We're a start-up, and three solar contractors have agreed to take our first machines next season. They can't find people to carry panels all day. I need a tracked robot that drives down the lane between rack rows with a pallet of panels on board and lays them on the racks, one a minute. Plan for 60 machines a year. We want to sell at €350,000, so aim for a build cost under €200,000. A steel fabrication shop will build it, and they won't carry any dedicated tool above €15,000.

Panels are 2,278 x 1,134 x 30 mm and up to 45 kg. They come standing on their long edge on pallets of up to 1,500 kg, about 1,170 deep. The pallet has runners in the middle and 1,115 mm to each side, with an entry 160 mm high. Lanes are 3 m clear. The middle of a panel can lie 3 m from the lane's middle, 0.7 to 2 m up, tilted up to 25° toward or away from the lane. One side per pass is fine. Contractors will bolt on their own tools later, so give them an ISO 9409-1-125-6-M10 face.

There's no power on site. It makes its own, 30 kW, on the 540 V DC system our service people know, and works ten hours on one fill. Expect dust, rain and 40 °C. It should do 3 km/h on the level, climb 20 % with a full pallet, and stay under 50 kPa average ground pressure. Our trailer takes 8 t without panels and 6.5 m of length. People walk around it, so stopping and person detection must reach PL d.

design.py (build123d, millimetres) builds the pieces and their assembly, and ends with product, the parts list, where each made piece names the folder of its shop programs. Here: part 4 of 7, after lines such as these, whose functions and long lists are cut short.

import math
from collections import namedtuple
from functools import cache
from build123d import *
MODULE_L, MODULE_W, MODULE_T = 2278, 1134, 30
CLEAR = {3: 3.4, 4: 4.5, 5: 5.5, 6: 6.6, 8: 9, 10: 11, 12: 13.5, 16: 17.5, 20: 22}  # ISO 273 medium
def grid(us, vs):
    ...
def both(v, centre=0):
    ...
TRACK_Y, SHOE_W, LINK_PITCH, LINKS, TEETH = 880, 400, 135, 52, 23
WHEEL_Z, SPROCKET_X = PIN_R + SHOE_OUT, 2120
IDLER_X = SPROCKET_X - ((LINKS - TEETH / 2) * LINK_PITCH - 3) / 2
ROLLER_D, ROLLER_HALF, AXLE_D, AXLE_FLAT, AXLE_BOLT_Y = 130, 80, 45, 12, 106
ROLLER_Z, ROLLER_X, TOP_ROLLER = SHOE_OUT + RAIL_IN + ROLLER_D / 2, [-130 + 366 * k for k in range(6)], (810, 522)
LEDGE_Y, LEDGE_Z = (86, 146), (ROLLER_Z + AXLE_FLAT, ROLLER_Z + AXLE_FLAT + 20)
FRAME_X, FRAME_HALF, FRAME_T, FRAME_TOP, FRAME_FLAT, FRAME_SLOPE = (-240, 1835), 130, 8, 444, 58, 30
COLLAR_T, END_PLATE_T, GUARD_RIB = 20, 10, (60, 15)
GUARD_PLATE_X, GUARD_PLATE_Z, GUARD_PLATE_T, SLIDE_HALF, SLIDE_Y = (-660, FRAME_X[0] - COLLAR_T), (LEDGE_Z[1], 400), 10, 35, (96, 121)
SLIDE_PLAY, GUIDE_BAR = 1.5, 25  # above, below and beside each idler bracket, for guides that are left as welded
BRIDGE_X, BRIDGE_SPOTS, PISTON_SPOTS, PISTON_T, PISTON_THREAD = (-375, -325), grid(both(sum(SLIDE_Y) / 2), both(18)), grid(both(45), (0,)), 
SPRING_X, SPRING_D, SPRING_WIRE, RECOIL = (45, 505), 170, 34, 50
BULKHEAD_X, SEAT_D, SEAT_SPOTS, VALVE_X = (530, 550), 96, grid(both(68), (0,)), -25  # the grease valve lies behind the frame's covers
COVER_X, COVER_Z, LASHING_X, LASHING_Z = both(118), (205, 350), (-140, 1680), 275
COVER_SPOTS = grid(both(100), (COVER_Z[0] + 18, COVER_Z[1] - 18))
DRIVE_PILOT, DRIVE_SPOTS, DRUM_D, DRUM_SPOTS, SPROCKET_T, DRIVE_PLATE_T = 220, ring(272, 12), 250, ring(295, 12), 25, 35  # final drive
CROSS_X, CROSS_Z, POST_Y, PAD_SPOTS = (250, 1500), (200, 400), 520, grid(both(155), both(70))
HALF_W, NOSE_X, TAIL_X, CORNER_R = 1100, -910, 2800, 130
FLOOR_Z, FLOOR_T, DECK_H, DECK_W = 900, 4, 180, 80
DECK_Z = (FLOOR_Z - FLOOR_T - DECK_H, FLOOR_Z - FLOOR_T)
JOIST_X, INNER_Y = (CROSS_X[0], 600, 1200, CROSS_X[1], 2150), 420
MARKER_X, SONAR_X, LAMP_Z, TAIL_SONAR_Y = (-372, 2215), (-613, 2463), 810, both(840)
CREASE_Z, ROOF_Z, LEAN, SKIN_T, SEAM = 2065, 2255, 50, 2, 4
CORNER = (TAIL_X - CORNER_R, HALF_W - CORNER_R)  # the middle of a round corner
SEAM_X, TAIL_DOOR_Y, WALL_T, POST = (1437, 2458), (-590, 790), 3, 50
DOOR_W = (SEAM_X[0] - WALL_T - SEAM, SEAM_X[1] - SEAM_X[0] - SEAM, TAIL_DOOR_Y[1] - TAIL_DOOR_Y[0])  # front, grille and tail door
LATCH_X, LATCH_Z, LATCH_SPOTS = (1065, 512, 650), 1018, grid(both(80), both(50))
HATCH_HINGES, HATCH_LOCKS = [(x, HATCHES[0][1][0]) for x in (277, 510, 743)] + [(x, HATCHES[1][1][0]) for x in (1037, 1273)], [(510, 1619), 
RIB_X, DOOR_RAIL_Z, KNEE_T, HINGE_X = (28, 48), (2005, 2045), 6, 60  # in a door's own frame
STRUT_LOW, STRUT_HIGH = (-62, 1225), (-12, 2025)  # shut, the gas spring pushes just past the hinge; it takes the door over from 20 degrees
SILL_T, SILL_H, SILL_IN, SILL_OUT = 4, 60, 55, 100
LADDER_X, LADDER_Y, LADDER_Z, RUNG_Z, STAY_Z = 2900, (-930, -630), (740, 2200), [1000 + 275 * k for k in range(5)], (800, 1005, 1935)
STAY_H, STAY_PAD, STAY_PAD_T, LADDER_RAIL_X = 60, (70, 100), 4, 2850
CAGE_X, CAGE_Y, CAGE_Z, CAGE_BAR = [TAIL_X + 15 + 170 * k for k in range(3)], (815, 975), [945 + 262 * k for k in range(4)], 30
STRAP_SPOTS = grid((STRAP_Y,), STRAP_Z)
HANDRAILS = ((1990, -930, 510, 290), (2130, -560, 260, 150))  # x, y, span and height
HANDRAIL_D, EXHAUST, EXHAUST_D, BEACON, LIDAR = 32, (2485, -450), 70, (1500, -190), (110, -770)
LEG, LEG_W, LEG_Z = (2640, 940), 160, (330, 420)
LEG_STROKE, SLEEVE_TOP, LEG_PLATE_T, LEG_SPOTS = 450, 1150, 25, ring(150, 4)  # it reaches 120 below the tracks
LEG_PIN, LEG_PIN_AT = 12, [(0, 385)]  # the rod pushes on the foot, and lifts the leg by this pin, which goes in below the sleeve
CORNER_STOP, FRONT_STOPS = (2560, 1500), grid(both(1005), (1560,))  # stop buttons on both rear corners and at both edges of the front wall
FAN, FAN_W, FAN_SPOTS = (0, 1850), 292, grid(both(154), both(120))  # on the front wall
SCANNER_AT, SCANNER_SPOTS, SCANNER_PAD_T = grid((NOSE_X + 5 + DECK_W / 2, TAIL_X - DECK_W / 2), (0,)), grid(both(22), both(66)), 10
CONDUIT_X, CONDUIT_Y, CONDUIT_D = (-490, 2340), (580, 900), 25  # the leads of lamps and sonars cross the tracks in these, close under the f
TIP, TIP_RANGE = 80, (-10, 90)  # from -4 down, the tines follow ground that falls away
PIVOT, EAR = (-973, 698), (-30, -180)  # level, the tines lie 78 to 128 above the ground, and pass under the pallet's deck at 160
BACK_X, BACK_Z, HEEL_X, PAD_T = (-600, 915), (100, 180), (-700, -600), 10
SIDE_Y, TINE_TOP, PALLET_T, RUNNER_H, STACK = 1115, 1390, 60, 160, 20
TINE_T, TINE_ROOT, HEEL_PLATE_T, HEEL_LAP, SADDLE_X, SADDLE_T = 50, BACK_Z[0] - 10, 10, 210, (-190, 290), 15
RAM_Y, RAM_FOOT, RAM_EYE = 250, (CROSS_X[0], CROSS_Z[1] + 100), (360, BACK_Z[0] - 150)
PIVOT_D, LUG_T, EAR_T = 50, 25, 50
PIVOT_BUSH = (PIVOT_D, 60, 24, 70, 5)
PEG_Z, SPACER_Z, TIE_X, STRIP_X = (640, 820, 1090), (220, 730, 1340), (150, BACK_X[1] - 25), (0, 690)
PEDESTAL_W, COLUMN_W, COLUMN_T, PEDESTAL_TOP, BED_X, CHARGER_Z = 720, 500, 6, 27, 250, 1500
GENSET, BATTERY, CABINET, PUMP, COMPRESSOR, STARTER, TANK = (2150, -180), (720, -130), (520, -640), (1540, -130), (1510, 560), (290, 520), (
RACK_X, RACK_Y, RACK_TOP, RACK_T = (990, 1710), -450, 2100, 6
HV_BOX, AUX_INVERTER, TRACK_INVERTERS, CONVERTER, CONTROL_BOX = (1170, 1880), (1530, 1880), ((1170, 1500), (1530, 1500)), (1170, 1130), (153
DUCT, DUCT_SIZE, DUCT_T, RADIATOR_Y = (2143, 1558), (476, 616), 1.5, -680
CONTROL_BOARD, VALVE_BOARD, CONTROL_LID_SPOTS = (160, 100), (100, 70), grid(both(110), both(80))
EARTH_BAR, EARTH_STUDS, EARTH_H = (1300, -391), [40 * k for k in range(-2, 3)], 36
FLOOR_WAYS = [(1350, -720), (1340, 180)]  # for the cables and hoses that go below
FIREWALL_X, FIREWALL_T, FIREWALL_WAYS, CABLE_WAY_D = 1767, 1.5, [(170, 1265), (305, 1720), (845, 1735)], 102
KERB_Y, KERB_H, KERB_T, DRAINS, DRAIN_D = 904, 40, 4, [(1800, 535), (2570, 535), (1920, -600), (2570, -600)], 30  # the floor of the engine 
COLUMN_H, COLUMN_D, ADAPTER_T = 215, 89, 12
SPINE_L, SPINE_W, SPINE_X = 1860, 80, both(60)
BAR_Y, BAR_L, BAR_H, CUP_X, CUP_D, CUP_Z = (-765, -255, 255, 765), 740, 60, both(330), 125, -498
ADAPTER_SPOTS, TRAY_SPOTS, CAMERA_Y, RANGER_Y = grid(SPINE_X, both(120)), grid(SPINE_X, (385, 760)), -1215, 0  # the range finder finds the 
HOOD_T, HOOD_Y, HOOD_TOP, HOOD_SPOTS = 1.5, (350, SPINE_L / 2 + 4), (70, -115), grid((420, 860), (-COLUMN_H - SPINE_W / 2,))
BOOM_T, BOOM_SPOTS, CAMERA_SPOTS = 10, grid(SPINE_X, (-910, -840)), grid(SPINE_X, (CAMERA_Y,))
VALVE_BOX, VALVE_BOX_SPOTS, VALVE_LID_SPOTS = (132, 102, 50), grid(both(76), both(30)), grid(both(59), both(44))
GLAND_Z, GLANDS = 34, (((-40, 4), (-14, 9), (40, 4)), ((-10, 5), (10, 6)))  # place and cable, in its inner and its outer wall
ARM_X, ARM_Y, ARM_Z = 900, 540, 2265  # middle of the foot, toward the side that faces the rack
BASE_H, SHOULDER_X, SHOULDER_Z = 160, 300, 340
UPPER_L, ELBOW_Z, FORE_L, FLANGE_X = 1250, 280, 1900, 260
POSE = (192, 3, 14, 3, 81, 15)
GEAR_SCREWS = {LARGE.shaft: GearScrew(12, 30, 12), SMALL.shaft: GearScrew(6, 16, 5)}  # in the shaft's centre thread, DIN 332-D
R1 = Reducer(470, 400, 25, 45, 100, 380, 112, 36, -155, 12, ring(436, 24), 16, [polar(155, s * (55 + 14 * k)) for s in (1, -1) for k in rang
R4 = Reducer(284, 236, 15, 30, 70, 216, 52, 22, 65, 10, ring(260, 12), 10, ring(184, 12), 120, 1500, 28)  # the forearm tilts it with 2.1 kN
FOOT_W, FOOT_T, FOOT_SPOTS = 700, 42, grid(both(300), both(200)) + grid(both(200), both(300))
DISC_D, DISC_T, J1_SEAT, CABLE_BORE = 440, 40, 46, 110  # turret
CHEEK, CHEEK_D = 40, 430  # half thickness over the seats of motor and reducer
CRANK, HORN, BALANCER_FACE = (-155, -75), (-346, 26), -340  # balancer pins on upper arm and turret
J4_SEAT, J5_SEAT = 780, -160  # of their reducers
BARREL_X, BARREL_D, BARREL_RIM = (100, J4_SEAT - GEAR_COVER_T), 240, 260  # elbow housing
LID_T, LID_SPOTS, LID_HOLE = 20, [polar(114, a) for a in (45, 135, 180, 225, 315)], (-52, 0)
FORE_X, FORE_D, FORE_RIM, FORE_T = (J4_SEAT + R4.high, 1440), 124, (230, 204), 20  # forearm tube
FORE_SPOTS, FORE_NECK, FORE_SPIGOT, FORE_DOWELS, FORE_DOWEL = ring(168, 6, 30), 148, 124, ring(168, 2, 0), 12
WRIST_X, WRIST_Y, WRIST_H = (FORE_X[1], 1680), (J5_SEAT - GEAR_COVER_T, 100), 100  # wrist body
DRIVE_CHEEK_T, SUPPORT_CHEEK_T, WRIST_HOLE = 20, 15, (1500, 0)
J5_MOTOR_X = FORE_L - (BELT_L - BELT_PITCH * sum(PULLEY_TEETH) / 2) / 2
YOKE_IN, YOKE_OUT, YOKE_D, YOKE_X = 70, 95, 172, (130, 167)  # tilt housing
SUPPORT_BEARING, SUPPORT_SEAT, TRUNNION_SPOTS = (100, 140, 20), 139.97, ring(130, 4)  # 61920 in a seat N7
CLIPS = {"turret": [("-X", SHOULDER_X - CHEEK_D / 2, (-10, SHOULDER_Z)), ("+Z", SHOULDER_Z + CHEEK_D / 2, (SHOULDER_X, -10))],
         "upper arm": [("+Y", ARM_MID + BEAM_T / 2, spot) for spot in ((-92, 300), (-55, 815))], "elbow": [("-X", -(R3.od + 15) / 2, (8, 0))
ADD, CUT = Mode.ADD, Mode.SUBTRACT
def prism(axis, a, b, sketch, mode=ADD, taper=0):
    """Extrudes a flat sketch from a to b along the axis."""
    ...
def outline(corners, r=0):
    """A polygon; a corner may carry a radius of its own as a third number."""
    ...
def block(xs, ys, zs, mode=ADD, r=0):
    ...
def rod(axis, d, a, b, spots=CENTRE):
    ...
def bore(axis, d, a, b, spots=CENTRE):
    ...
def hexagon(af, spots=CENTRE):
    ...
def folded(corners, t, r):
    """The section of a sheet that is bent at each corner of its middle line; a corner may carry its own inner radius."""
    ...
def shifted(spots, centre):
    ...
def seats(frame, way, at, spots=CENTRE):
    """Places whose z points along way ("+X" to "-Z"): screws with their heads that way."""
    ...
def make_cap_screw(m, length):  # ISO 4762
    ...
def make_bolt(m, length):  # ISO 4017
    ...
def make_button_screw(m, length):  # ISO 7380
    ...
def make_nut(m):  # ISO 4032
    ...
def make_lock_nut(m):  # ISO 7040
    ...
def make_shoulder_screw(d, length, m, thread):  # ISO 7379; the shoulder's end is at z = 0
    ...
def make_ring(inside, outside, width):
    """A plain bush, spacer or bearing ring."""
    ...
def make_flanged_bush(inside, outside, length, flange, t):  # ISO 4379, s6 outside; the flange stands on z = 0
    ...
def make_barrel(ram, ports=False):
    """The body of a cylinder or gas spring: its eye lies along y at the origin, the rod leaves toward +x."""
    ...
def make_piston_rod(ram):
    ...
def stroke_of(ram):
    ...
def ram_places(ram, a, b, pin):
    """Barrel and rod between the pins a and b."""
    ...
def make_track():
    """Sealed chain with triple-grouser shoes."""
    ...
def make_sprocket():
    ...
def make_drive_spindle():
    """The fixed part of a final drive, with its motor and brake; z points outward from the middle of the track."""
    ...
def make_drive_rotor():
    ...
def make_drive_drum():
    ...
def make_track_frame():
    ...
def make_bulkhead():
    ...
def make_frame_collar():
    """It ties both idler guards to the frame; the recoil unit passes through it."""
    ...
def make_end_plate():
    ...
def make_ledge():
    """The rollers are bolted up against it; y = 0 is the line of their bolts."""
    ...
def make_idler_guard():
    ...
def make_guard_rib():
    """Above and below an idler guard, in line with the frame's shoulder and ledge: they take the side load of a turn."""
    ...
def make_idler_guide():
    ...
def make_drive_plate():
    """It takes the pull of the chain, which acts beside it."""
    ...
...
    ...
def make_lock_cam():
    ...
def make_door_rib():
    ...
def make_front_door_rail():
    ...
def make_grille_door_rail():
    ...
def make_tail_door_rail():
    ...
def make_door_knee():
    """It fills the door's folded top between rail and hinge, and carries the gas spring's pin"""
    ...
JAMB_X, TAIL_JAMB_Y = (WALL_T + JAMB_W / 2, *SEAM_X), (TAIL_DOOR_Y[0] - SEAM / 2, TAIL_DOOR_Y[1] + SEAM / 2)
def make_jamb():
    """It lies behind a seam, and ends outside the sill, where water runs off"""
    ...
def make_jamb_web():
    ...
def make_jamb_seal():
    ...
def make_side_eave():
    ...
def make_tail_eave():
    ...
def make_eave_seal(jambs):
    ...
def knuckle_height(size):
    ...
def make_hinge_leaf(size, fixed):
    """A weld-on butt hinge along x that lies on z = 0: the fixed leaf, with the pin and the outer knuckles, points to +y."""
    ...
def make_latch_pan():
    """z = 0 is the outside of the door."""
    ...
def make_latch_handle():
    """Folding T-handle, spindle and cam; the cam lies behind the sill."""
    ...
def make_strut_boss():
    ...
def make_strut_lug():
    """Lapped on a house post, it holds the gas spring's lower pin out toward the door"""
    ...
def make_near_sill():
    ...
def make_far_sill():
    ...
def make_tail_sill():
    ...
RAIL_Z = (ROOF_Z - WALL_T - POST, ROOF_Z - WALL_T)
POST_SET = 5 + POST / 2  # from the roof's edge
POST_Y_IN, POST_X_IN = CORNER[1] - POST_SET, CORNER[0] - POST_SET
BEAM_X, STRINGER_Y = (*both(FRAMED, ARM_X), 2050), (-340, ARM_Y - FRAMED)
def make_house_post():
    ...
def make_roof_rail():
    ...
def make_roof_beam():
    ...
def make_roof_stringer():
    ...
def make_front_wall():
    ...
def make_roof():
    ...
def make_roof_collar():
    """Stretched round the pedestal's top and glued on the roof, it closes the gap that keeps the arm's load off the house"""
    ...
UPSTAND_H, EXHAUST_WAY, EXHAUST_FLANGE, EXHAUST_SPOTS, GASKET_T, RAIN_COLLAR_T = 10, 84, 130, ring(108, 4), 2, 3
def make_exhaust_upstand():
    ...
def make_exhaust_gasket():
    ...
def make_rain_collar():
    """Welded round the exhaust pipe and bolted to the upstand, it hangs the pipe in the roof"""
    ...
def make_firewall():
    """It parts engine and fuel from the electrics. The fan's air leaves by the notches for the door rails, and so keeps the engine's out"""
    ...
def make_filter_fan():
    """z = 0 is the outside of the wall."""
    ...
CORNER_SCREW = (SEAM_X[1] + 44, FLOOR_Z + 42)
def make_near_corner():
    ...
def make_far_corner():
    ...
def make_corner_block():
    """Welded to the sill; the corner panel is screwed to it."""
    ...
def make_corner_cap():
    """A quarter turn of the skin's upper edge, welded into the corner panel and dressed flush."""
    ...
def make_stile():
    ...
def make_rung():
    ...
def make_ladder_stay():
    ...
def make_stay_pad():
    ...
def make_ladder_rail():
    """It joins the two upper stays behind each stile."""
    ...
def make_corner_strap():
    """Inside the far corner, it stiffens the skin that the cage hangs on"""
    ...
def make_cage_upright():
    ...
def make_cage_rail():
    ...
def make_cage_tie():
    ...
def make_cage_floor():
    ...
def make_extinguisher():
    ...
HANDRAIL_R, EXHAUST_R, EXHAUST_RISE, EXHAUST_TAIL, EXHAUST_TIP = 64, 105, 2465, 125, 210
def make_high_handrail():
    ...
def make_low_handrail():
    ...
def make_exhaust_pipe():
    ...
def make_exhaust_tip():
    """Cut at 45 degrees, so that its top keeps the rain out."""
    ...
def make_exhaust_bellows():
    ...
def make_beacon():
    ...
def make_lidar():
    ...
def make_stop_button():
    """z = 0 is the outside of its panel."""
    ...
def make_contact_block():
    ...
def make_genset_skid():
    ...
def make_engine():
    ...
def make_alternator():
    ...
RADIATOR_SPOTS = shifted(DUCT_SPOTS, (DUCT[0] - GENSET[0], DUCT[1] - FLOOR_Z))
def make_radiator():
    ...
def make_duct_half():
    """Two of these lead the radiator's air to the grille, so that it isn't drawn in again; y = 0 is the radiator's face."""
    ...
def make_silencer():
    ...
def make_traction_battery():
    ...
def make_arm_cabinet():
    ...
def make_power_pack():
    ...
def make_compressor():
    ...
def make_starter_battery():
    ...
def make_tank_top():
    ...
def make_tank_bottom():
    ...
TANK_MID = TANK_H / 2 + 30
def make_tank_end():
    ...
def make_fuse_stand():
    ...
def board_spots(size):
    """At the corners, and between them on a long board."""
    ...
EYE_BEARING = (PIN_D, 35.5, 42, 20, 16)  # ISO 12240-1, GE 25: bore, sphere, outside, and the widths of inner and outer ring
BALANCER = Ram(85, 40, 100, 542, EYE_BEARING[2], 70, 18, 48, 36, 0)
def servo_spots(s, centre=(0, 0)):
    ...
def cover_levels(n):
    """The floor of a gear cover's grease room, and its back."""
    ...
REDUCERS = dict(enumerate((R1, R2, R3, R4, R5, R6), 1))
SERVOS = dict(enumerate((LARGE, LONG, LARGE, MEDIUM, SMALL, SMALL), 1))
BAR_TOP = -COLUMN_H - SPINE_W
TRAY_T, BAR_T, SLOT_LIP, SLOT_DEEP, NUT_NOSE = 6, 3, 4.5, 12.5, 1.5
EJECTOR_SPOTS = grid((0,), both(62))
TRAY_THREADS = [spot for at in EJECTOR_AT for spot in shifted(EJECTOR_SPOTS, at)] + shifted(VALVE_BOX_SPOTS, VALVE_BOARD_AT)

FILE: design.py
def make_valve_tray():
    zs = (-COLUMN_H, TRAY_T - COLUMN_H)
    with BuildPart() as p:
        block(both(95), (HOOD_Y[0] + 10, 785), zs, r=8)
        bore("Z", CLEAR[8], *zs, TRAY_SPOTS)
        bore("Z", 4, *zs, TRAY_THREADS)
    return p.part


@cache
def make_ejector():
    """With suction and blow-off valves, filter, check valve, reservoir and vacuum switch."""
    with BuildPart() as p:
        block(both(20), both(70), (0, 5), r=3)
        block(both(20), both(52), (0, 62), r=3)
        block(both(14), (-48, -10), (62, 88), r=2)
        rod("Z", 26, 62, 84, [(0, 25)])
        bore("Z", CLEAR[4], 0, 5, EJECTOR_SPOTS)
    return p.part


def make_valve_box():
    x, y, high = VALVE_BOX[0] / 2, VALVE_BOX[1] / 2, VALVE_BOX[2]
    with BuildPart() as p:
        block(both(x + 18), both(40), (0, 5), r=5)
        block(both(x), both(y), (0, high), r=7)
        block(both(x - 3), both(y - 3), (3, high), CUT, 4)
        rod("Z", 7, 3, 10, board_spots(VALVE_BOARD))
        bore("Z", 3, 2, 10, board_spots(VALVE_BOARD))
        rod("Z", 11, 3, high, VALVE_LID_SPOTS)
        bore("Z", 4, high - 14, high, VALVE_LID_SPOTS)
        bore("Z", CLEAR[4], 0, 5, VALVE_BOX_SPOTS)
        for side, glands in zip((-1, 1), GLANDS):
            for at, d in glands:
                prism("Y", side * y, side * (y + 12), hexagon(d + 8, [(at, GLAND_Z)]))
                bore("Y", d + 0.4, side * (y - 3), side * (y + 12), [(at, GLAND_Z)])
    return p.part


def make_valve_lid():
    zs = (VALVE_BOX[2], VALVE_BOX[2] + 4)
    with BuildPart() as p:
        block(both(VALVE_BOX[0] / 2), both(VALVE_BOX[1] / 2), zs, r=7)
        bore("Z", CLEAR[4], *zs, VALVE_LID_SPOTS)
    return p.part


def make_camera_boom():
    zs = (-COLUMN_H, BOOM_T - COLUMN_H)
    with BuildPart() as p:
        block(both(80), (CAMERA_Y - 32, -820), zs, r=12)
        block(both(45), (CAMERA_Y + 40, -860), zs, CUT, 20)
        bore("Z", CLEAR[8], *zs, BOOM_SPOTS)
        bore("Z", 8, *zs, CAMERA_SPOTS)
    return p.part


HOOD_HALF, HOOD_LINE = SPINE_X[1] + SPINE_W / 2, [*zip(HOOD_Y, HOOD_TOP), (HOOD_Y[1], BAR_TOP)]


def make_valve_hood():
    """It slopes down and closes the end of the spine."""
    with BuildPart() as p:
        prism("X", *both(HOOD_HALF), folded(HOOD_LINE, HOOD_T, 2))
    return p.part


@cache
def make_hood_side():
    """It is welded to the hood, and screwed to the spine."""
    (back, high), (front, low), _ = HOOD_LINE
    with BuildPart() as p:
        prism("X", *both(HOOD_T / 2), outline([(back - 2, high + 3), (front + 3, low + 2), (front + 3, BAR_TOP + 2), (back - 2, BAR_TOP + 2)], 2))
        bore("X", CLEAR[8], *both(HOOD_T), HOOD_SPOTS)
    return p.part


def make_camera():
    """Stereo camera with its light, looking down; z = 0 is its back."""
    with BuildPart() as p:
        block(both(80), both(30), (0, 6), r=6)
        block(both(48), both(30), (0, 45), r=6)
        rod("Z", 22, 45, 52, grid(both(30), (0,)))
        bore("Z", 20, 42, 45)
        bore("Z", CLEAR[8], 0, 6, grid(SPINE_X, (0,)))
    return p.part


def make_range_finder():
    with BuildPart() as p:
        block(both(75), both(16), (0, 6), r=4)
        block(both(30), both(16), (0, 60), r=4)
        bore("Z", 16, 57, 60, grid(both(14), (0,)))
        bore("Z", CLEAR[8], 0, 6, grid(SPINE_X, (0,)))
    return p.part


def make_module_frame():
    with BuildPart() as p:
        block(both(MODULE_W / 2), both(MODULE_L / 2), (-MODULE_T, 0))
        block(both(MODULE_W / 2 - 11), both(MODULE_L / 2 - 11), (-MODULE_T, 0), CUT)
    return p.part


def make_module_glass():
    with BuildPart() as p:
        block(both(MODULE_W / 2 - 11), both(MODULE_L / 2 - 11), (-5, 0))
        for x in both(380) + (0,):  # junction boxes
            block(both(35, x), both(18), (-22, -5), r=4)
    return p.part


# ---------------------------------------------------------------- Where the links stand
HERE = Location()
BASE = Pos(ARM_X, ARM_Y, ARM_Z)
TURRET = BASE * Pos(0, 0, BASE_H + R1.high) * Rot(0, 0, POSE[0])
UPPER = TURRET * Pos(SHOULDER_X, 0, SHOULDER_Z) * Rot(0, POSE[1], 0)
ELBOW = UPPER * Pos(0, 0, UPPER_L) * Rot(0, POSE[2], 0)
FORE = ELBOW * Pos(0, 0, ELBOW_Z) * Rot(POSE[3], 0, 0)
TILT = FORE * Pos(FORE_L, 0, 0) * Rot(0, POSE[4], 0)
ROLL = TILT * Rot(POSE[5], 0, 0)
GRIP = ROLL * Pos(FLANGE_X, 0, 0) * Rot(0, -90, 0)


def seat(frame, way, at, spot=(0, 0)):
    return seats(frame, way, at, [spot])[0]


def spot_of(frame, x, y, z):
    return (frame * Pos(x, y, z)).position


def way_of(frame, x, y, z):
    return spot_of(frame, x, y, z) - frame.position


CASES = {1: seat(BASE, "+Z", BASE_H), 2: seat(TURRET, "-Y", -CHEEK, (SHOULDER_X, SHOULDER_Z)), 3: seat(ELBOW, "-Y", -CHEEK), 4: seat(ELBOW, "+X", J4_SEAT, (0, ELBOW_Z)),
         5: seat(FORE, "+Y", J5_SEAT, (FORE_L, 0)), 6: seat(TILT, "+X", YOKE_X[1])}
OUTPUTS = {1: seat(TURRET, "+Z", -R1.high), 2: seat(UPPER, "-Y", -CHEEK), 3: seat(UPPER, "-Y", -CHEEK, (0, UPPER_L)), 4: seat(FORE, "+X", J4_SEAT),
           5: seat(TILT, "+Y", J5_SEAT), 6: seat(ROLL, "+X", YOKE_X[1])}
MOTORS = {1: seat(TURRET, "-Z", J1_SEAT, (R1.offset, 0)) * Rot(0, 0, 180), 2: seat(TURRET, "-Y", CHEEK, (SHOULDER_X, SHOULDER_Z)) * Rot(0, 0, 90), 3: seat(ELBOW, "-Y", CHEEK) * Rot(0, 0, 90),
          4: seat(ELBOW, "+X", BARREL_X[0] - LID_T, (R4.offset, ELBOW_Z)) * Rot(0, 0, -90), 5: seat(FORE, "-Y", WRIST_Y[0], (J5_MOTOR_X, 0)) * Rot(0, 0, 90), 6: seat(TILT, "+X", YOKE_X[0]) * Rot(0, 0, -90)}
INPUTS = {**MOTORS, 4: CASES[4] * Pos(R4.offset, 0, 0), 5: CASES[5]}
INPUT_BACKS = [INPUTS[n] * Pos(0, 0, cover_levels(n)[1]) for n in (4, 5)]
CABLE_CLAMPS = [at * Rot(0, 0, turn) for at, turn in zip((seat(frame, *clip) for frame, link in zip((TURRET, UPPER, ELBOW), CLIPS) for clip in CLIPS[link]), (90, 90, 0, -57, 90))]
LID = seat(ELBOW, "+X", BARREL_X[0] - LID_T, (0, ELBOW_Z))
TOOL = seat(ROLL, "+X", FLANGE_X)
TRUNNION = seat(FORE, "+Y", WRIST_Y[1] + SUPPORT_CHEEK_T, (FORE_L, 0))
SUPPORT = seat(TILT, "+Y", YOKE_OUT - SUPPORT_BEARING[2])
PULLEYS = [seat(FORE, "-Y", WRIST_Y[0] - DRIVE_CHEEK_T - 2, (x, 0)) * Rot(0, 0, turn) for x, turn in ((J5_MOTOR_X, 90), (FORE_L, 180))]
BALANCER_Y = BALANCER_FACE - EYE_BEARING[3] / 2
BALANCER_EYES = [seat(TURRET, "-Y", BALANCER_Y, HORN), seat(UPPER, "-Y", BALANCER_Y, CRANK)]
BALANCER_PINS = [eye.position for eye in BALANCER_EYES]
BALANCER_AT = ram_places(BALANCER, *BALANCER_PINS, way_of(TURRET, 0, 1, 0))


def gear_screws(*joints):
    return [seat(MOTORS[n], "+Z", SERVOS[n].shaft_l + GEAR_SCREWS[SERVOS[n].shaft].web) for n in joints]


def case_screws(n):
    return seats(CASES[n], "+Z", REDUCERS[n].flange, REDUCERS[n].case_spots)


def output_screws(n, grip):
    return seats(OUTPUTS[n], "+Z", REDUCERS[n].high + grip, REDUCERS[n].out_spots)


def drive_bolts(k):
    return seats(FINAL_DRIVES[k], "-Z", -FRAME_HALF - DRIVE_PLATE_T, DRIVE_SPOTS)


def motor_screws(*joints):
    return [at for n in joints for at in seats(MOTORS[n], "-Z", -SERVOS[n].plate, servo_spots(SERVOS[n]))]


# ---------------------------------------------------------------- Where the rest stands. Pairs are listed near side first.
SIDES, FLIP, ABOUT = (-1, 1), Rot(180, 0, 0), Rot(0, 0, 180)
OUT = {-1: "-Y", 1: "+Y"}
TRACKS = [Pos(0, s * TRACK_Y, 0) for s in SIDES]
FINAL_DRIVES = [seat(track, OUT[s], 0, (SPROCKET_X, WHEEL_Z)) for s, track in zip(SIDES, TRACKS)]
ROLLERS = [seat(track, "+Y", 0, spot) for track in TRACKS for spot in (*grid(ROLLER_X, (ROLLER_Z,)), TOP_ROLLER)]
IDLERS = [seat(track, "+Y", 0, (IDLER_X, WHEEL_Z)) for track in TRACKS]
GUARD_RIBS = (LEDGE_Y[1], GUARD_PLATE_Z[0] - GUARD_RIB[1]), (SLIDE_Y[1] + GUARD_PLATE_T + 6, GUARD_PLATE_Z[1])  # outer edge and underside
POSTS = [Pos(x, y, 0) for x, y in grid(CROSS_X, both(POST_Y))]
STUD_NUTS = [at for s in SIDES for at in seats(HERE, OUT[-s], s * RAIL_INSIDE, grid(MARKER_X + SONAR_X, (LAMP_Z,)))] + seats(HERE, "-X", TAIL_X - DECK_W, grid(TAIL_SONAR_Y, (LAMP_Z,)))
PEDESTAL = Pos(ARM_X, ARM_Y, 0)
FORK = Pos(PIVOT[0], 0, PIVOT[1]) * Rot(0, TIP - 90, 0) * Pos(-EAR[0], 0, -EAR[1])
PIVOTS = [Pos(PIVOT[0], y, PIVOT[1]) for y in both(INNER_Y)]
RAM_FEET, RAM_EYES = [Pos(RAM_FOOT[0], y, RAM_FOOT[1]) for y in both(RAM_Y)], [FORK * Pos(RAM_EYE[0], y, RAM_EYE[1]) * FLIP * turn for y, turn in zip(both(RAM_Y), (ABOUT, HERE))]
RAM_PINS = [(foot.position, eye.position) for foot, eye in zip(RAM_FEET, RAM_EYES)]
RAMS = [ram_places(TIP_RAM, *pins, Vector(0, -1, 0)) for pins in RAM_PINS]
PACK = FORK * Pos(PACK_X, 0, PACK_Z)

NEAR_EDGE, FAR_EDGE, TAIL_EDGE = Pos(0, -CORNER[1], 0), Pos(0, CORNER[1], 0) * ABOUT, Pos(CORNER[0], 0, 0) * Rot(0, 0, 90)
Door = namedtuple("Door", "name at width latch strut")
DOORS = [Door("near front", NEAR_EDGE * Pos(WALL_T + SEAM / 2, 0, 0), DOOR_W[0], LATCH_X[0], "Strong"), Door("near rear", NEAR_EDGE * Pos(SEAM_X[0] + SEAM / 2, 0, 0), DOOR_W[1], LATCH_X[1], "Light"),
         Door("far rear", FAR_EDGE * Pos(SEAM / 2 - SEAM_X[1], 0, 0), DOOR_W[1], LATCH_X[1], "Light"), Door("far front", FAR_EDGE * Pos(SEAM / 2 - SEAM_X[0], 0, 0), DOOR_W[0], LATCH_X[0], "Strong"),
         Door("tail", TAIL_EDGE * Pos(TAIL_DOOR_Y[0], 0, 0), DOOR_W[2], LATCH_X[2], "Strong")]
DOOR_HINGES = [d.at * Pos(x, HINGE_Y, ROOF_Z) for d in DOORS for x in (HINGE_X, d.width - HINGE_X)]
LATCHES = [seat(d.at, "-Y", -CORNER_R, (d.latch, LATCH_Z)) for d in DOORS]
KNEE_X, BOSS_X = RIB_X[1] + KNEE_T / 2, RIB_X[1] + KNEE_T
STRUT_X = BOSS_X + BOSS_L + 6
STRUT_PINS = [[spot_of(d.at, STRUT_X, *pin) for pin in (STRUT_HIGH, STRUT_LOW)] for d in DOORS]
STRUTS = [ram_places(DOOR_STRUT, *pins, way_of(d.at, 1, 0, 0)) for d, pins in zip(DOORS, STRUT_PINS)]
HOUSE_POSTS = [*(d.at * Pos(RIB_X[1] - POST / 2, POST_SET, 0) for d in DOORS), Pos(SEAM_X[1] - POST / 2, -POST_Y_IN, 0), Pos(WALL_T + POST / 2, POST_Y_IN, 0), Pos(POST_X_IN, TAIL_DOOR_Y[1] - POST / 2, 0),
               *(Pos(FIREWALL_X + FIREWALL_T + POST / 2, y, 0) for y in both(POST_Y_IN))]
HATCH_LEAVES = [at * ABOUT for at in seats(DOORS[0].at, "-Y", -CORNER_R, HATCH_HINGES)]
SEAMS = [(NEAR_EDGE, JAMB_X), (FAR_EDGE, [-x for x in JAMB_X]), (TAIL_EDGE, TAIL_JAMB_Y)]
JAMBS, EAVES = [edge * Pos(x, 0, 0) for edge, xs in SEAMS for x in xs], [edge * Pos((xs[0] + xs[-1]) / 2, 0, 0) for edge, xs in SEAMS]
LOCKS = seats(DOORS[0].at, "-Y", -CORNER_R, HATCH_LOCKS)
STOPS = [(seat(HERE, "+Y", HALF_W, CORNER_STOP), SKIN_T), *((at, WALL_T) for at in seats(HERE, "-X", 0, FRONT_STOPS)), (seat(HERE, "-Y", -HALF_W, CORNER_STOP), SKIN_T)]
SCANNERS, CHARGER = seats(HERE, "-Z", DECK_Z[0] - SCANNER_PAD_T, SCANNER_AT), seat(PEDESTAL, "+Y", COLUMN_W / 2, (0, CHARGER_Z))
CONDUIT_Z, FLUE = DECK_Z[1] - CONDUIT_D / 2, Pos(*EXHAUST, ROOF_Z + UPSTAND_H)
PEDESTAL_BOLTS, WRIST_SCREWS = seats(PEDESTAL, "+Z", COLUMN_Z[0], FOOT_SPOTS), seats(FORE, "-X", FORE_X[1] - FORE_T, FORE_SPOTS)
CONTROL = seat(HERE, "-Y", RACK_Y, CONTROL_BOX)
TRAY = GRIP * Pos(0, 0, TRAY_T - COLUMN_H)
CUPS = [GRIP * Pos(x, y, 0) for y in BAR_Y for x in CUP_X]
UNDER_SPINE = grid(SPINE_X, BAR_Y), grid(SPINE_X, (RANGER_Y,))


def struts_of(kind, part):
    return [places[part] for d, places in zip(DOORS, STRUTS) if d.strut == kind]


def door_swing():
    """The angle at which a door's gas spring runs out."""
    pivot = Vector(HINGE_Y, ROOF_Z + knuckle_height(DOOR_HINGE))
    low, high, full = Vector(*STRUT_LOW) - pivot, Vector(*STRUT_HIGH) - pivot, DOOR_STRUT.closed + stroke_of(DOOR_STRUT)
    return round(math.degrees(math.acos((low.length ** 2 + high.length ** 2 - full ** 2) / (2 * low.length * high.length))) - low.get_angle(high) - 0.01, 2)


def on_floor(unit):
    return Pos(*unit, FLOOR_Z)


def each(frames, *places):
    """Those places in each of the frames."""
    return [frame * place for frame in frames for place in places]


def ends(half):
    """The two ends of a hub along z, each facing outward."""
    return FLIP * Pos(0, 0, half), Pos(0, 0, half)


def hood_seats(out):
    return [at * Rot(0, 0, 90) for s, way in zip(SIDES, ("-X", "+X")) for at in seats(GRIP, way, s * (SPINE_X[1] + SPINE_W / 2 + out), HOOD_SPOTS)]


def pin_ends(end, extra=0):
    """At the head (end = 1) or the tail (end = -1) of the fork's six pins."""
    return [seat(at, OUT[end], end * (length / 2 - 0.25 * end + extra)) for frames, length in ((PIVOTS, PIVOT_PIN[1]), (RAM_FEET + RAM_EYES, RAM_PIN[1])) for at in frames]


COUNT = {}


def copies(name, piece, places):
    """The copies of a piece, which are counted for the lists below."""
    COUNT[name] = len(places)
    return [at * piece for at in places]


def every(*names):
    return [f"{name}-{k + 1}" for name in names for k in range(COUNT.get(name, 1))]


def share(k, parts, *names):
    """The k-th of so many equal shares of each piece's copies."""
    return [copy for name in names for n in [COUNT[name] // parts] for copy in every(name)[k * n:(k + 1) * n]]


def put(names, way, travel):
    return {"put": names if isinstance(names, list) else every(names), "from": list(way), "travel": travel}


def put_by(names, *moves):
    return {"put": names, "path": [list(move) for move in moves]}


def put_round(names, places, lift, hub):
    """Screws of a bolt circle that something faces: each comes in from the side, then along its axis."""
    sideways = lambda at, way: (at.position - hub - way * way.dot(at.position - hub)).normalized()
    return [put_by([copy], way * lift, sideways(at, way) * 200) for copy, at in zip(names, places) for way in [way_of(at, 0, 0, 1)]]


def made(material, finish, **more):
    return {"material": material, "finish": finish, **more}


def bought(name, finish=None, kg=None, material=None, **more):
    return {"bought": name, **{k: v for k, v in dict(finish=finish, grams=kg and round(1000 * kg), material=material).items() if v}, **more}


UP, DOWN, BACK, AHEAD, FAR, NEAR = (0, 0, 1), (0, 0, -1), (1, 0, 0), (-1, 0, 0), (0, 1, 0), (0, -1, 0)
S355, S235, DC01, C45, IRON, AL6061, A356 = "structural steel S355", "mild steel S235", "steel DC01", "steel C45", "ductile iron", "aluminium 6061-T6", "aluminium A356"
WHITE, GREY, BLACK, ORANGE, CLOTH = "#f0f2ee paint", "#3d414b paint", "#1c1c20 paint", "#d9722a paint", "#c4c4c0 fabric"

if __name__ == "__main__":
    assembly = Compound(children=[
        *copies("Cross member", make_cross_member(), [Pos(x, 0, 0) for x in CROSS_X]),  # Cross member
        *copies("Track frame", make_track_frame(), TRACKS),  # Track frame
        *copies("Bulkhead", make_bulkhead(), TRACKS),  # Bulkhead
        *copies("Frame collar", make_frame_collar(), TRACKS),  # Frame collar
        *copies("End plate", make_end_plate(), [Pos(FRAME_X[1] + END_PLATE_T / 2, 0, 0) * turn * Pos(0, TRACK_Y, 0) for turn in (ABOUT, HERE)]),  # End plate
        *copies("Ledge", make_ledge(), each(TRACKS, Pos(0, -AXLE_BOLT_Y, sum(LEDGE_Z) / 2) * FLIP, Pos(0, AXLE_BOLT_Y, sum(LEDGE_Z) / 2))),  # Ledge
        *copies("Idler guard", make_idler_guard(), each(TRACKS, *(Pos(0, y, 0) for y in both(SLIDE_Y[1] + SLIDE_PLAY + GUARD_PLATE_T / 2)))),  # Idler guard
        *copies("Guard rib", make_guard_rib(), each(TRACKS, *(Pos(0, y, z) for edge, z in GUARD_RIBS for y in both(edge - GUARD_RIB[0] / 2)))),  # Guard rib
        *copies("Idler guide", make_idler_guide(), each(TRACKS, *(Pos(0, y, z) for y, z in grid(both(SLIDE_Y[1] + SLIDE_PLAY - GUIDE_BAR / 2), both(SLIDE_HALF + SLIDE_PLAY + GUIDE_BAR / 2, WHEEL_Z))))),  # Idler guide

        *copies("Roller post", make_roller_post(), each(TRACKS, *(Pos(TOP_ROLLER[0], 0, POST_LOW) * turn * Pos(0, AXLE_BOLT_Y, 0) for turn in (ABOUT, HERE)))),  # Roller post
        *copies("Drive plate", make_drive_plate(), [Pos(SPROCKET_X, s * (TRACK_Y - FRAME_HALF - DRIVE_PLATE_T / 2), WHEEL_Z) for s in SIDES]),  # Drive plate
        *copies("Lashing eye", make_lashing_eye(), [Pos(x, 0, LASHING_Z) * turn * Pos(0, TRACK_Y + FRAME_HALF, 0) for turn in (ABOUT, HERE) for x in LASHING_X]),  # Lashing eye
        *copies("Frame cover", make_frame_cover(), each(TRACKS, *(Pos(0, y, 0) for y in both(FRAME_HALF + 2)))),  # Frame cover
        *copies("Cover screw", make_bolt(8, 12), [at for track in TRACKS for s in SIDES for at in seats(track, OUT[s], s * (FRAME_HALF + 4), COVER_SPOTS)]),  # Cover screw
        *copies("Roller", make_roller(), ROLLERS),  # Roller
        *copies("Roller axle", make_roller_axle(), ROLLERS),  # Roller axle
        *copies("Axle bolt", make_bolt(16, 40), [at for track in TRACKS for at in seats(track, "-Z", ROLLER_Z - AXLE_FLAT, grid(ROLLER_X, both(AXLE_BOLT_Y)))]),  # Axle bolt
        *copies("Top axle bolt", make_bolt(16, 45), [at for track in TRACKS for at in seats(track, "+Z", TOP_ROLLER[1] + AXLE_FLAT, grid(TOP_ROLLER[:1], both(AXLE_BOLT_Y)))]),  # Top axle bolt
        *copies("Idler", make_idler(), IDLERS),  # Idler
        *copies("Idler axle", make_idler_axle(), IDLERS),  # Idler axle
        *copies("Yoke bridge", make_yoke_bridge(), each(TRACKS, Pos(0, 0, WHEEL_Z))),  # Yoke bridge
        *copies("Bridge screw", make_cap_screw(12, 70), each(TRACKS, *seats(Pos(0, 0, WHEEL_Z), "+X", BRIDGE_X[1], BRIDGE_SPOTS))),  # Bridge screw
        *copies("Piston screw", make_cap_screw(12, 30), each(TRACKS, *seats(Pos(0, 0, WHEEL_Z), "+X", BRIDGE_X[1] + PISTON_T, PISTON_SPOTS))),  # Piston screw
        *copies("Track adjuster", make_track_adjuster(), each(TRACKS, Pos(0, 0, WHEEL_Z))),  # Track adjuster
        *copies("Recoil spring", make_recoil_spring(), [seat(track, "+X", SPRING_X[0], (0, WHEEL_Z)) for track in TRACKS]),  # Recoil spring
        *copies("Spring seat", make_spring_seat(), each(TRACKS, Pos(0, 0, WHEEL_Z))),  # Spring seat
        *copies("Seat screw", make_cap_screw(12, 35), each(TRACKS, *seats(Pos(0, 0, WHEEL_Z), "+X", BULKHEAD_X[1], SEAT_SPOTS))),  # Seat screw
        *copies("Recoil nut", make_nut(48), [seat(track, "+X", BULKHEAD_X[1], (0, WHEEL_Z)) for track in TRACKS]),  # Recoil nut
        *copies("Drive spindle", make_drive_spindle(), [FINAL_DRIVES[0], FINAL_DRIVES[1] * ABOUT]),  # Drive spindle
        *copies("Drive rotor", make_drive_rotor(), FINAL_DRIVES),  # Drive rotor
        *copies("Drive drum", make_drive_drum(), FINAL_DRIVES),  # Drive drum
        *copies("Drive bolt", make_bolt(16, 55), drive_bolts(0) + drive_bolts(1)),  # Drive bolt
        *copies("Sprocket", make_sprocket(), FINAL_DRIVES),  # Sprocket
        *copies("Sprocket bolt", make_bolt(16, 45), [at for drive in FINAL_DRIVES for at in seats(drive, "+Z", SPROCKET_T / 2, DRUM_SPOTS)]),  # Sprocket bolt
        *copies("Track", make_track(), TRACKS),  # Track
        *copies("Deck post", make_deck_post(), POSTS),  # Deck post
        *copies("Post cap", make_post_cap(), POSTS),  # Post cap
        *copies("Deck foot", make_deck_foot(), POSTS),  # Deck foot
        *copies("Deck bolt", make_bolt(20, 40), [at for post in POSTS for at in seats(post, "-Z", CAP_Z[0], PAD_SPOTS)]),  # Deck bolt
        *copies("Deck rail", make_deck_rail(), [Pos(0, y, 0) for y in both(HALF_W - DECK_W / 2)]),  # Deck rail
        *copies("Rail cap", make_rail_cap(), [Pos(0, y, 0) for y in both(HALF_W - DECK_W / 2)]),  # Rail cap
        *copies("Joist", make_joist(), [Pos(x, 0, 0) for x in (NOSE_X + 5 + DECK_W / 2, *JOIST_X)]),  # Joist
        *copies("Nose beam", make_nose_beam(), [Pos(0, y, 0) for y in both(INNER_Y)]),  # Nose beam
        *copies("Front deck beam", make_front_deck_beam(), [Pos(0, y, 0) for y in both(INNER_Y)]),  # Front deck beam
        *copies("Middle deck beam", make_middle_deck_beam(), [Pos(0, y, 0) for y in both(INNER_Y)]),  # Middle deck beam
        *copies("Rear deck beam", make_rear_deck_beam(), [Pos(0, y, 0) for y in both(INNER_Y)]),  # Rear deck beam
        HERE * make_tail_rail(),  # Tail rail-1
        *copies("Deck corner", make_deck_corner(), [Pos(CORNER[0], s * CORNER[1], sum(DECK_Z) / 2) * Rot(90 - 90 * s, 0, 0) for s in SIDES]),  # Deck corner
        HERE * make_floor(),  # Floor-1
        *copies("Nut plate", make_nut_plate(), seats(HERE, "-Z", DECK_Z[1], SILL_SPOTS + LIGHT_SPOTS)),  # Nut plate
        *copies("Floor grommet", make_grommet(FLOOR_WAY_D), seats(HERE, "+Z", FLOOR_Z, FLOOR_WAYS)),  # Floor grommet
        on_floor(EARTH_BAR) * make_earth_bar(),  # Earth bar-1
        HERE * make_cross_kerb(),  # Cross kerb-1
        *copies("Side kerb", make_side_kerb(), [Pos(0, y, 0) for y in both(KERB_Y - KERB_T / 2)]),  # Side kerb
        HERE * make_fuse_stand(),  # Fuse stand-1
        *copies("Conduit", make_conduit(), each([Pos(x, 0, CONDUIT_Z) for x in CONDUIT_X], ABOUT, HERE)),  # Conduit
        *copies("Scanner pad", make_scanner_pad(), seats(HERE, "-Z", DECK_Z[0], SCANNER_AT)),  # Scanner pad
        *copies("Safety scanner", make_scanner(), SCANNERS),  # Safety scanner
        *copies("Scanner screw", make_cap_screw(6, 14), each(SCANNERS, *seats(HERE, "+Z", 6, SCANNER_SPOTS))),  # Scanner screw
        *copies("Nose plate", make_nose_plate(), [Pos(0, y, 0) for y in both((HALF_W + INNER_Y - DECK_W / 2) / 2)]),  # Nose plate
        *copies("Marker lamp", make_marker_lamp(), [at for s in SIDES for at in seats(HERE, OUT[s], s * HALF_W, grid(MARKER_X, (LAMP_Z,)))]),  # Marker lamp
        *copies("Sonar", make_sonar(), [at for s in SIDES for at in seats(HERE, OUT[s], s * HALF_W, grid(SONAR_X, (LAMP_Z,)))] + seats(HERE, "+X", TAIL_X, grid(TAIL_SONAR_Y, (LAMP_Z,)))),  # Sonar
        *copies("Stud nut", make_nut(12), STUD_NUTS),  # Stud nut
        *copies("Pedestal bed", make_pedestal_bed(), [PEDESTAL * turn * Pos(BED_X, 0, 0) for turn in (ABOUT, HERE)]),  # Pedestal bed
        PEDESTAL * make_pedestal_foot(),  # Pedestal foot-1
        *copies("Pedestal wall", make_pedestal_wall(), [PEDESTAL * Rot(0, 0, 90 * k) for k in range(4)]),  # Pedestal wall
        *copies("Pedestal rib", make_pedestal_rib(), [PEDESTAL * Rot(0, 0, 90 * k + 180) * Pos(x, COLUMN_W / 2, z) * turn for z, turn in zip(COLUMN_Z, (HERE, Rot(0, 180, 0))) for k in range(4) for x in both(130)]),  # Pedestal rib
        PEDESTAL * make_pedestal_top(),  # Pedestal top-1
        *copies("Pedestal bolt", make_bolt(20, 45), PEDESTAL_BOLTS),  # Pedestal bolt
        Pos(*LEG, 0) * make_leg_sleeve(),  # Leg sleeve-1
        Pos(*LEG, 0) * make_leg_cap(),  # Leg cap-1
        Pos(*LEG, 0) * make_leg(),  # Leg-1
        Pos(*LEG, 0) * make_leg_foot(),  # Leg foot-1
        Pos(*LEG, 0) * make_leg_barrel(),  # Leg barrel-1
        Pos(*LEG, 0) * make_leg_rod(),  # Leg rod-1
        seat(Pos(*LEG, 0), "+X", -75, LEG_PIN_AT[0]) * make_ring(LEG_PIN - 5, LEG_PIN, 150),  # Leg pin-1
        *copies("Leg screw", make_cap_screw(12, 40), seats(Pos(*LEG, 0), "+Z", LEG_FLANGE, LEG_SPOTS)),  # Leg screw
        *copies("Pivot lug", make_pivot_lug(), each(PIVOTS, *(Pos(0, y, 0) for y in both(EAR_GAP + LUG_T / 2)))),  # Pivot lug
        *copies("Ram bracket", make_ram_bracket(), each(RAM_FEET, *(Pos(0, y, 0) for y in both(LUG_GAP + 10)))),  # Ram bracket
        *copies("Ram lug", make_ram_lug(), each(RAM_EYES, *(Pos(0, y, 0) for y in both(LUG_GAP + 10)))),  # Ram lug
        *copies("Ram barrel", make_barrel(TIP_RAM, True), [ram[0] for ram in RAMS]),  # Ram barrel
        *copies("Ram rod", make_piston_rod(TIP_RAM), [ram[1] for ram in RAMS]),  # Ram rod
        *copies("Pivot pin", make_pivot_pin(), pin_ends(1)[:2]),  # Pivot pin
        *copies("Ram pin", make_ram_pin(), pin_ends(1)[2:]),  # Ram pin
        *copies("Pin washer", make_pin_washer(), pin_ends(-1)),  # Pin washer
        *copies("Pin bolt", make_bolt(12, 25), pin_ends(-1, 6)),  # Pin bolt
        FORK * make_heel_beam(),  # Heel beam-1
        *copies("Heel wing", make_heel_wing(), [FORK * Pos(0, y, 0) for y in both(sum(WING_Y) / 2)]),  # Heel wing
        *copies("Back rail", make_back_rail(), [FORK * Pos(0, y, 0) for y in both(INNER_Y)]),  # Back rail
        *copies("Outer rail", make_outer_rail(), [FORK * Pos(0, y, 0) for y in both(SIDE_Y)]),  # Outer rail
        *copies("Ram beam", make_ram_beam(), [FORK * Pos(x, 0, 0) for x in (RAM_EYE[0], BACK_X[1] - 60)]),  # Ram beam
        *copies("Back tie", make_back_tie(), [FORK * Pos(x, y, 0) for y in both((SIDE_Y - 25 + INNER_Y + 50) / 2) for x in TIE_X]),  # Back tie
        *copies("Back pad", make_back_pad(), [FORK * Pos(0, y, 0) for y in (*both(INNER_Y), *both(SIDE_Y))]),  # Back pad
        *copies("Pivot ear", make_pivot_ear(), [FORK * Pos(EAR[0], y, EAR[1]) for y in both(INNER_Y)]),  # Pivot ear
        *copies("Pivot bush", make_flanged_bush(*PIVOT_BUSH), each([seat(FORK, "+Y", y, EAR) for y in both(INNER_Y)], *ends(EAR_T / 2))),  # Pivot bush
        *copies("Tine", make_tine(), [FORK * Pos(0, y, 0) for y in both(INNER_Y)]),  # Tine
        *copies("Heel plate", make_heel_plate(), [FORK * Pos(0, y, 0) for tine in both(INNER_Y) for y in both(50 + HEEL_PLATE_T / 2, tine)]),  # Heel plate
        *copies("Ear saddle", make_ear_saddle(), [FORK * Pos(0, y, 0) for y in both(INNER_Y)]),  # Ear saddle
        FORK * make_pallet(),  # Pallet-1
        *copies("Pallet runner", make_pallet_runner(), [FORK * Pos(0, y, 0) for y in (-SIDE_Y, 0, SIDE_Y)]),  # Pallet runner
        FORK * make_carton_floor(),  # Carton floor-1
        FORK * make_module_pack(),  # Module pack-1
        *copies("Pack corner", make_pack_corner(), [PACK * Pos(MODULE_W, s * MODULE_L / 2, 0) * Rot(0, 0, 45 * s - 45) for s in SIDES]),  # Pack corner
        *copies("Pack strip", make_pack_strip(), [PACK * Pos(x, y, 0) for y in both(MODULE_L / 2 + 1.5) for x in STRIP_X]),  # Pack strip
        NEAR_EDGE * make_near_sill(),  # Near sill-1
        FAR_EDGE * make_far_sill(),  # Far sill-1
        TAIL_EDGE * make_tail_sill(),  # Tail sill-1
        *copies("Sill screw", make_bolt(8, 20), seats(HERE, "+Z", FLOOR_Z + SILL_T, SILL_SPOTS)),  # Sill screw
        *copies("House post", make_house_post(), HOUSE_POSTS),  # House post
        *copies("Roof rail", make_roof_rail(), [Pos(0, y, 0) for y in both(POST_Y_IN)]),  # Roof rail
        *copies("Roof beam", make_roof_beam(), [Pos(x, 0, 0) for x in (WALL_T + POST / 2, *BEAM_X, POST_X_IN)]),  # Roof beam
        *copies("Roof stringer", make_roof_stringer(), [Pos(0, y, 0) for y in STRINGER_Y]),  # Roof stringer
        HERE * make_roof(),  # Roof-1
        HERE * make_front_wall(),  # Front wall-1
        HERE * make_firewall(),  # Firewall-1
        *copies("Firewall grommet", make_grommet(CABLE_WAY_D), seats(HERE, "+X", FIREWALL_X + FIREWALL_T, FIREWALL_WAYS)),  # Firewall grommet
        seat(HERE, "-X", 0, FAN) * make_filter_fan(),  # Filter fan-1
        *copies("Fan screw", make_button_screw(5, 10), seats(HERE, "+X", WALL_T, shifted(FAN_SPOTS, FAN))),  # Fan screw
        *copies("Jamb", make_jamb(), JAMBS),  # Jamb
        *copies("Jamb web", make_jamb_web(), JAMBS),  # Jamb web
        *copies("Jamb seal", make_jamb_seal(), JAMBS),  # Jamb seal
        *copies("Side eave", make_side_eave(), EAVES[:2]),  # Side eave
        EAVES[2] * make_tail_eave(),  # Tail eave-1
        *copies("Side seal", make_eave_seal(JAMB_X), EAVES[:2]),  # Side seal
        EAVES[2] * make_eave_seal(TAIL_JAMB_Y),  # Tail seal-1
        PEDESTAL * make_roof_collar(),  # Roof collar-1
        Pos(*EXHAUST, ROOF_Z) * make_exhaust_upstand(),  # Exhaust upstand-1
        FLUE * make_exhaust_gasket(),  # Exhaust gasket-1
        FLUE * Pos(0, 0, GASKET_T) * make_rain_collar(),  # Rain collar-1
        *copies("Collar bolt", make_bolt(6, 12), seats(FLUE, "+Z", GASKET_T + RAIN_COLLAR_T, EXHAUST_SPOTS)),  # Collar bolt
        HERE * make_near_corner(),  # Near corner-1
        HERE * make_far_corner(),  # Far corner-1
        HERE * make_corner_strap(),  # Corner strap-1
        *copies("Strap washer", make_ring(10.5, 30, 2.5), seats(HERE, "+X", TAIL_X, STRAP_SPOTS)),  # Strap washer
        *copies("Strap bolt", make_bolt(10, 16), seats(HERE, "+X", TAIL_X + 2.5, STRAP_SPOTS)),  # Strap bolt
        *copies("Corner block", make_corner_block(), [seat(HERE, OUT[s], s * (CORNER[1] + SILL_OUT), CORNER_SCREW) for s in SIDES]),  # Corner block
        *copies("Corner screw", make_button_screw(8, 20), [seat(HERE, OUT[s], s * HALF_W, CORNER_SCREW) for s in SIDES]),  # Corner screw
        *copies("Corner cap", make_corner_cap(), [Pos(CORNER[0], s * CORNER[1], BAND_TOP) * Rot(0, 0, 45 * s - 45) for s in SIDES]),  # Corner cap
        DOORS[0].at * make_hatch_door(),  # Hatch door-1
        DOORS[1].at * make_grille_door(),  # Grille door-1
        DOORS[2].at * make_intake_door(),  # Intake door-1
        DOORS[3].at * make_plain_door(),  # Plain door-1
        DOORS[4].at * make_tail_door(),  # Tail door-1
        *copies("Door rib", make_door_rib(), [d.at * Pos(x, 0, 0) for d in DOORS for x in (sum(RIB_X) / 2, d.width - sum(RIB_X) / 2)]),  # Door rib
        *copies("Front door rail", make_front_door_rail(), [DOORS[0].at, DOORS[3].at]),  # Front door rail
        *copies("Grille door rail", make_grille_door_rail(), [DOORS[1].at, DOORS[2].at]),  # Grille door rail
        DOORS[4].at * make_tail_door_rail(),  # Tail door rail-1
        *copies("Door knee", make_door_knee(), [d.at * Pos(x, 0, 0) for d in DOORS for x in (KNEE_X, d.width - KNEE_X)]),  # Door knee
        *copies("Roof hinge leaf", make_hinge_leaf(DOOR_HINGE, True), DOOR_HINGES),  # Roof hinge leaf
        *copies("Door hinge leaf", make_hinge_leaf(DOOR_HINGE, False), DOOR_HINGES),  # Door hinge leaf
        *copies("Latch pan", make_latch_pan(), LATCHES),  # Latch pan
        *copies("Latch handle", make_latch_handle(), LATCHES),  # Latch handle
        *copies("Latch screw", make_button_screw(5, 8), [at for latch in LATCHES for at in seats(latch, "-Z", -SKIN_T, LATCH_SPOTS)]),  # Latch screw
        *copies("Strut lug", make_strut_lug(), [d.at * Pos(KNEE_X, 0, 0) for d in DOORS]),  # Strut lug
        *copies("Strut boss", make_strut_boss(), [seat(d.at, "+X", BOSS_X, pin) for pin in (STRUT_LOW, STRUT_HIGH) for d in DOORS]),  # Strut boss
        *copies("Strut screw", make_shoulder_screw(10, 12, 8, 13), [seat(d.at, "+X", BOSS_X + BOSS_L, pin) for pin in (STRUT_LOW, STRUT_HIGH) for d in DOORS]),  # Strut screw
        *copies("Strong strut barrel", make_barrel(DOOR_STRUT), struts_of("Strong", 0)),  # Strong strut barrel
        *copies("Strong strut rod", make_piston_rod(DOOR_STRUT), struts_of("Strong", 1)),  # Strong strut rod
        *copies("Light strut barrel", make_barrel(DOOR_STRUT), struts_of("Light", 0)),  # Light strut barrel
        *copies("Light strut rod", make_piston_rod(DOOR_STRUT), struts_of("Light", 1)),  # Light strut rod
        DOORS[0].at * make_pendant_hatch(),  # Pendant hatch-1
        DOORS[0].at * make_switch_hatch(),  # Switch hatch-1
        DOORS[0].at * make_pendant_rebate(),  # Pendant rebate-1
        DOORS[0].at * make_switch_rebate(),  # Switch rebate-1
        DOORS[0].at * make_hatch_seal(0),  # Pendant seal-1
        DOORS[0].at * make_hatch_seal(1),  # Switch seal-1
        *copies("Frame hinge leaf", make_hinge_leaf(HATCH_HINGE, True), HATCH_LEAVES),  # Frame hinge leaf
        *copies("Hatch hinge leaf", make_hinge_leaf(HATCH_HINGE, False), HATCH_LEAVES),  # Hatch hinge leaf
        *copies("Lock body", make_lock_body(), LOCKS),  # Lock body
        *copies("Lock cam", make_lock_cam(), LOCKS),  # Lock cam
        *copies("Stile", make_stile(), [Pos(LADDER_X, y, 0) for y in LADDER_Y]),  # Stile
        *copies("Rung", make_rung(), [Pos(LADDER_X, 0, z) for z in RUNG_Z]),  # Rung
        *copies("Ladder stay", make_ladder_stay(), [Pos(0, y, z) for y, z in grid(LADDER_Y, STAY_Z)]),  # Ladder stay
        *copies("Stay pad", make_stay_pad(), [Pos(0, y, z) for y, z in grid(LADDER_Y, STAY_Z)]),  # Stay pad
        *copies("Ladder rail", make_ladder_rail(), [Pos(LADDER_RAIL_X, y, 0) for y in LADDER_Y]),  # Ladder rail
        *copies("Cage upright", make_cage_upright(), [Pos(x, y, 0) for x, y in grid(CAGE_X, CAGE_Y)]),  # Cage upright
        *copies("Cage rail", make_cage_rail(), [Pos(x, y, z) for x, y in grid(CAGE_X[:2], CAGE_Y) for z in CAGE_Z]),  # Cage rail
        *copies("Cage tie", make_cage_tie(), [Pos(x, 0, z) for x, z in grid(CAGE_X[::2], CAGE_Z)]),  # Cage tie
        HERE * make_cage_floor(),  # Cage floor-1
        *copies("Extinguisher", make_extinguisher(), [Pos((a + b) / 2, sum(CAGE_Y) / 2, CAGE_Z[0] - CAGE_BAR / 2) for a, b in zip(CAGE_X, CAGE_X[1:])]),  # Extinguisher
        Pos(*HANDRAILS[0][:2], ROOF_Z) * make_high_handrail(),  # High handrail-1
        Pos(*HANDRAILS[1][:2], ROOF_Z) * make_low_handrail(),  # Low handrail-1
        Pos(*EXHAUST, 0) * make_exhaust_pipe(),  # Exhaust pipe-1
        Pos(*EXHAUST, EXHAUST_RISE) * make_exhaust_tip(),  # Exhaust tip-1
        Pos(*EXHAUST, 0) * make_exhaust_bellows(),  # Exhaust bellows-1
        Pos(*BEACON, ROOF_Z) * make_beacon(),  # Beacon-1
        Pos(*LIDAR, ROOF_Z) * make_lidar(),  # Lidar-1
        *copies("Roof washer", make_ring(21, 60, 4), seats(HERE, "-Z", RAIL_Z[1], [BEACON, LIDAR])),  # Roof washer
        *copies("Roof nut", make_nut(20), seats(HERE, "-Z", RAIL_Z[1] - 4, [BEACON, LIDAR])),  # Roof nut
        *copies("Stop button", make_stop_button(), [at for at, _ in STOPS]),  # Stop button
        *copies("Contact block", make_contact_block(), [at * FLIP * Pos(0, 0, wall) for at, wall in STOPS]),  # Contact block
        on_floor(GENSET) * make_genset_skid(),  # Generator skid-1
        on_floor(GENSET) * make_engine(),  # Engine-1
        on_floor(GENSET) * make_alternator(),  # Alternator-1
        on_floor(GENSET) * make_radiator(),  # Radiator-1
        *copies("Duct half", make_duct_half(), [Pos(DUCT[0], GENSET[1] + RADIATOR_Y, DUCT[1]) * Rot(0, turn, 0) for turn in (0, 180)]),  # Duct half
        *copies("Duct screw", make_button_screw(6, 12), seats(on_floor(GENSET), "-Y", RADIATOR_Y - DUCT_T, RADIATOR_SPOTS)),  # Duct screw
        on_floor(GENSET) * make_silencer(),  # Silencer-1
        on_floor(BATTERY) * make_traction_battery(),  # Traction battery-1
        *copies("Skid bolt", make_bolt(12, 35), seats(HERE, "+Z", FLOOR_Z + 10, HEAVY_SPOTS)),  # Skid bolt
        *copies("Skid nut", make_lock_nut(12), seats(HERE, "-Z", DECK_Z[1], HEAVY_SPOTS)),  # Skid nut
        on_floor(CABINET) * make_arm_cabinet(),  # Arm cabinet-1
        on_floor(PUMP) * make_power_pack(),  # Power pack-1

        on_floor(COMPRESSOR) * make_compressor(),  # Compressor-1
        on_floor(STARTER) * make_starter_battery(),  # Starter battery-1
        on_floor(TANK) * Pos(0, 0, TANK_MID) * make_tank_top(),  # Tank top-1
        on_floor(TANK) * Pos(0, 0, TANK_MID) * FLIP * make_tank_bottom(),  # Tank bottom-1
        *copies("Tank end", make_tank_end(), each([on_floor(TANK)], ABOUT, HERE)),  # Tank end
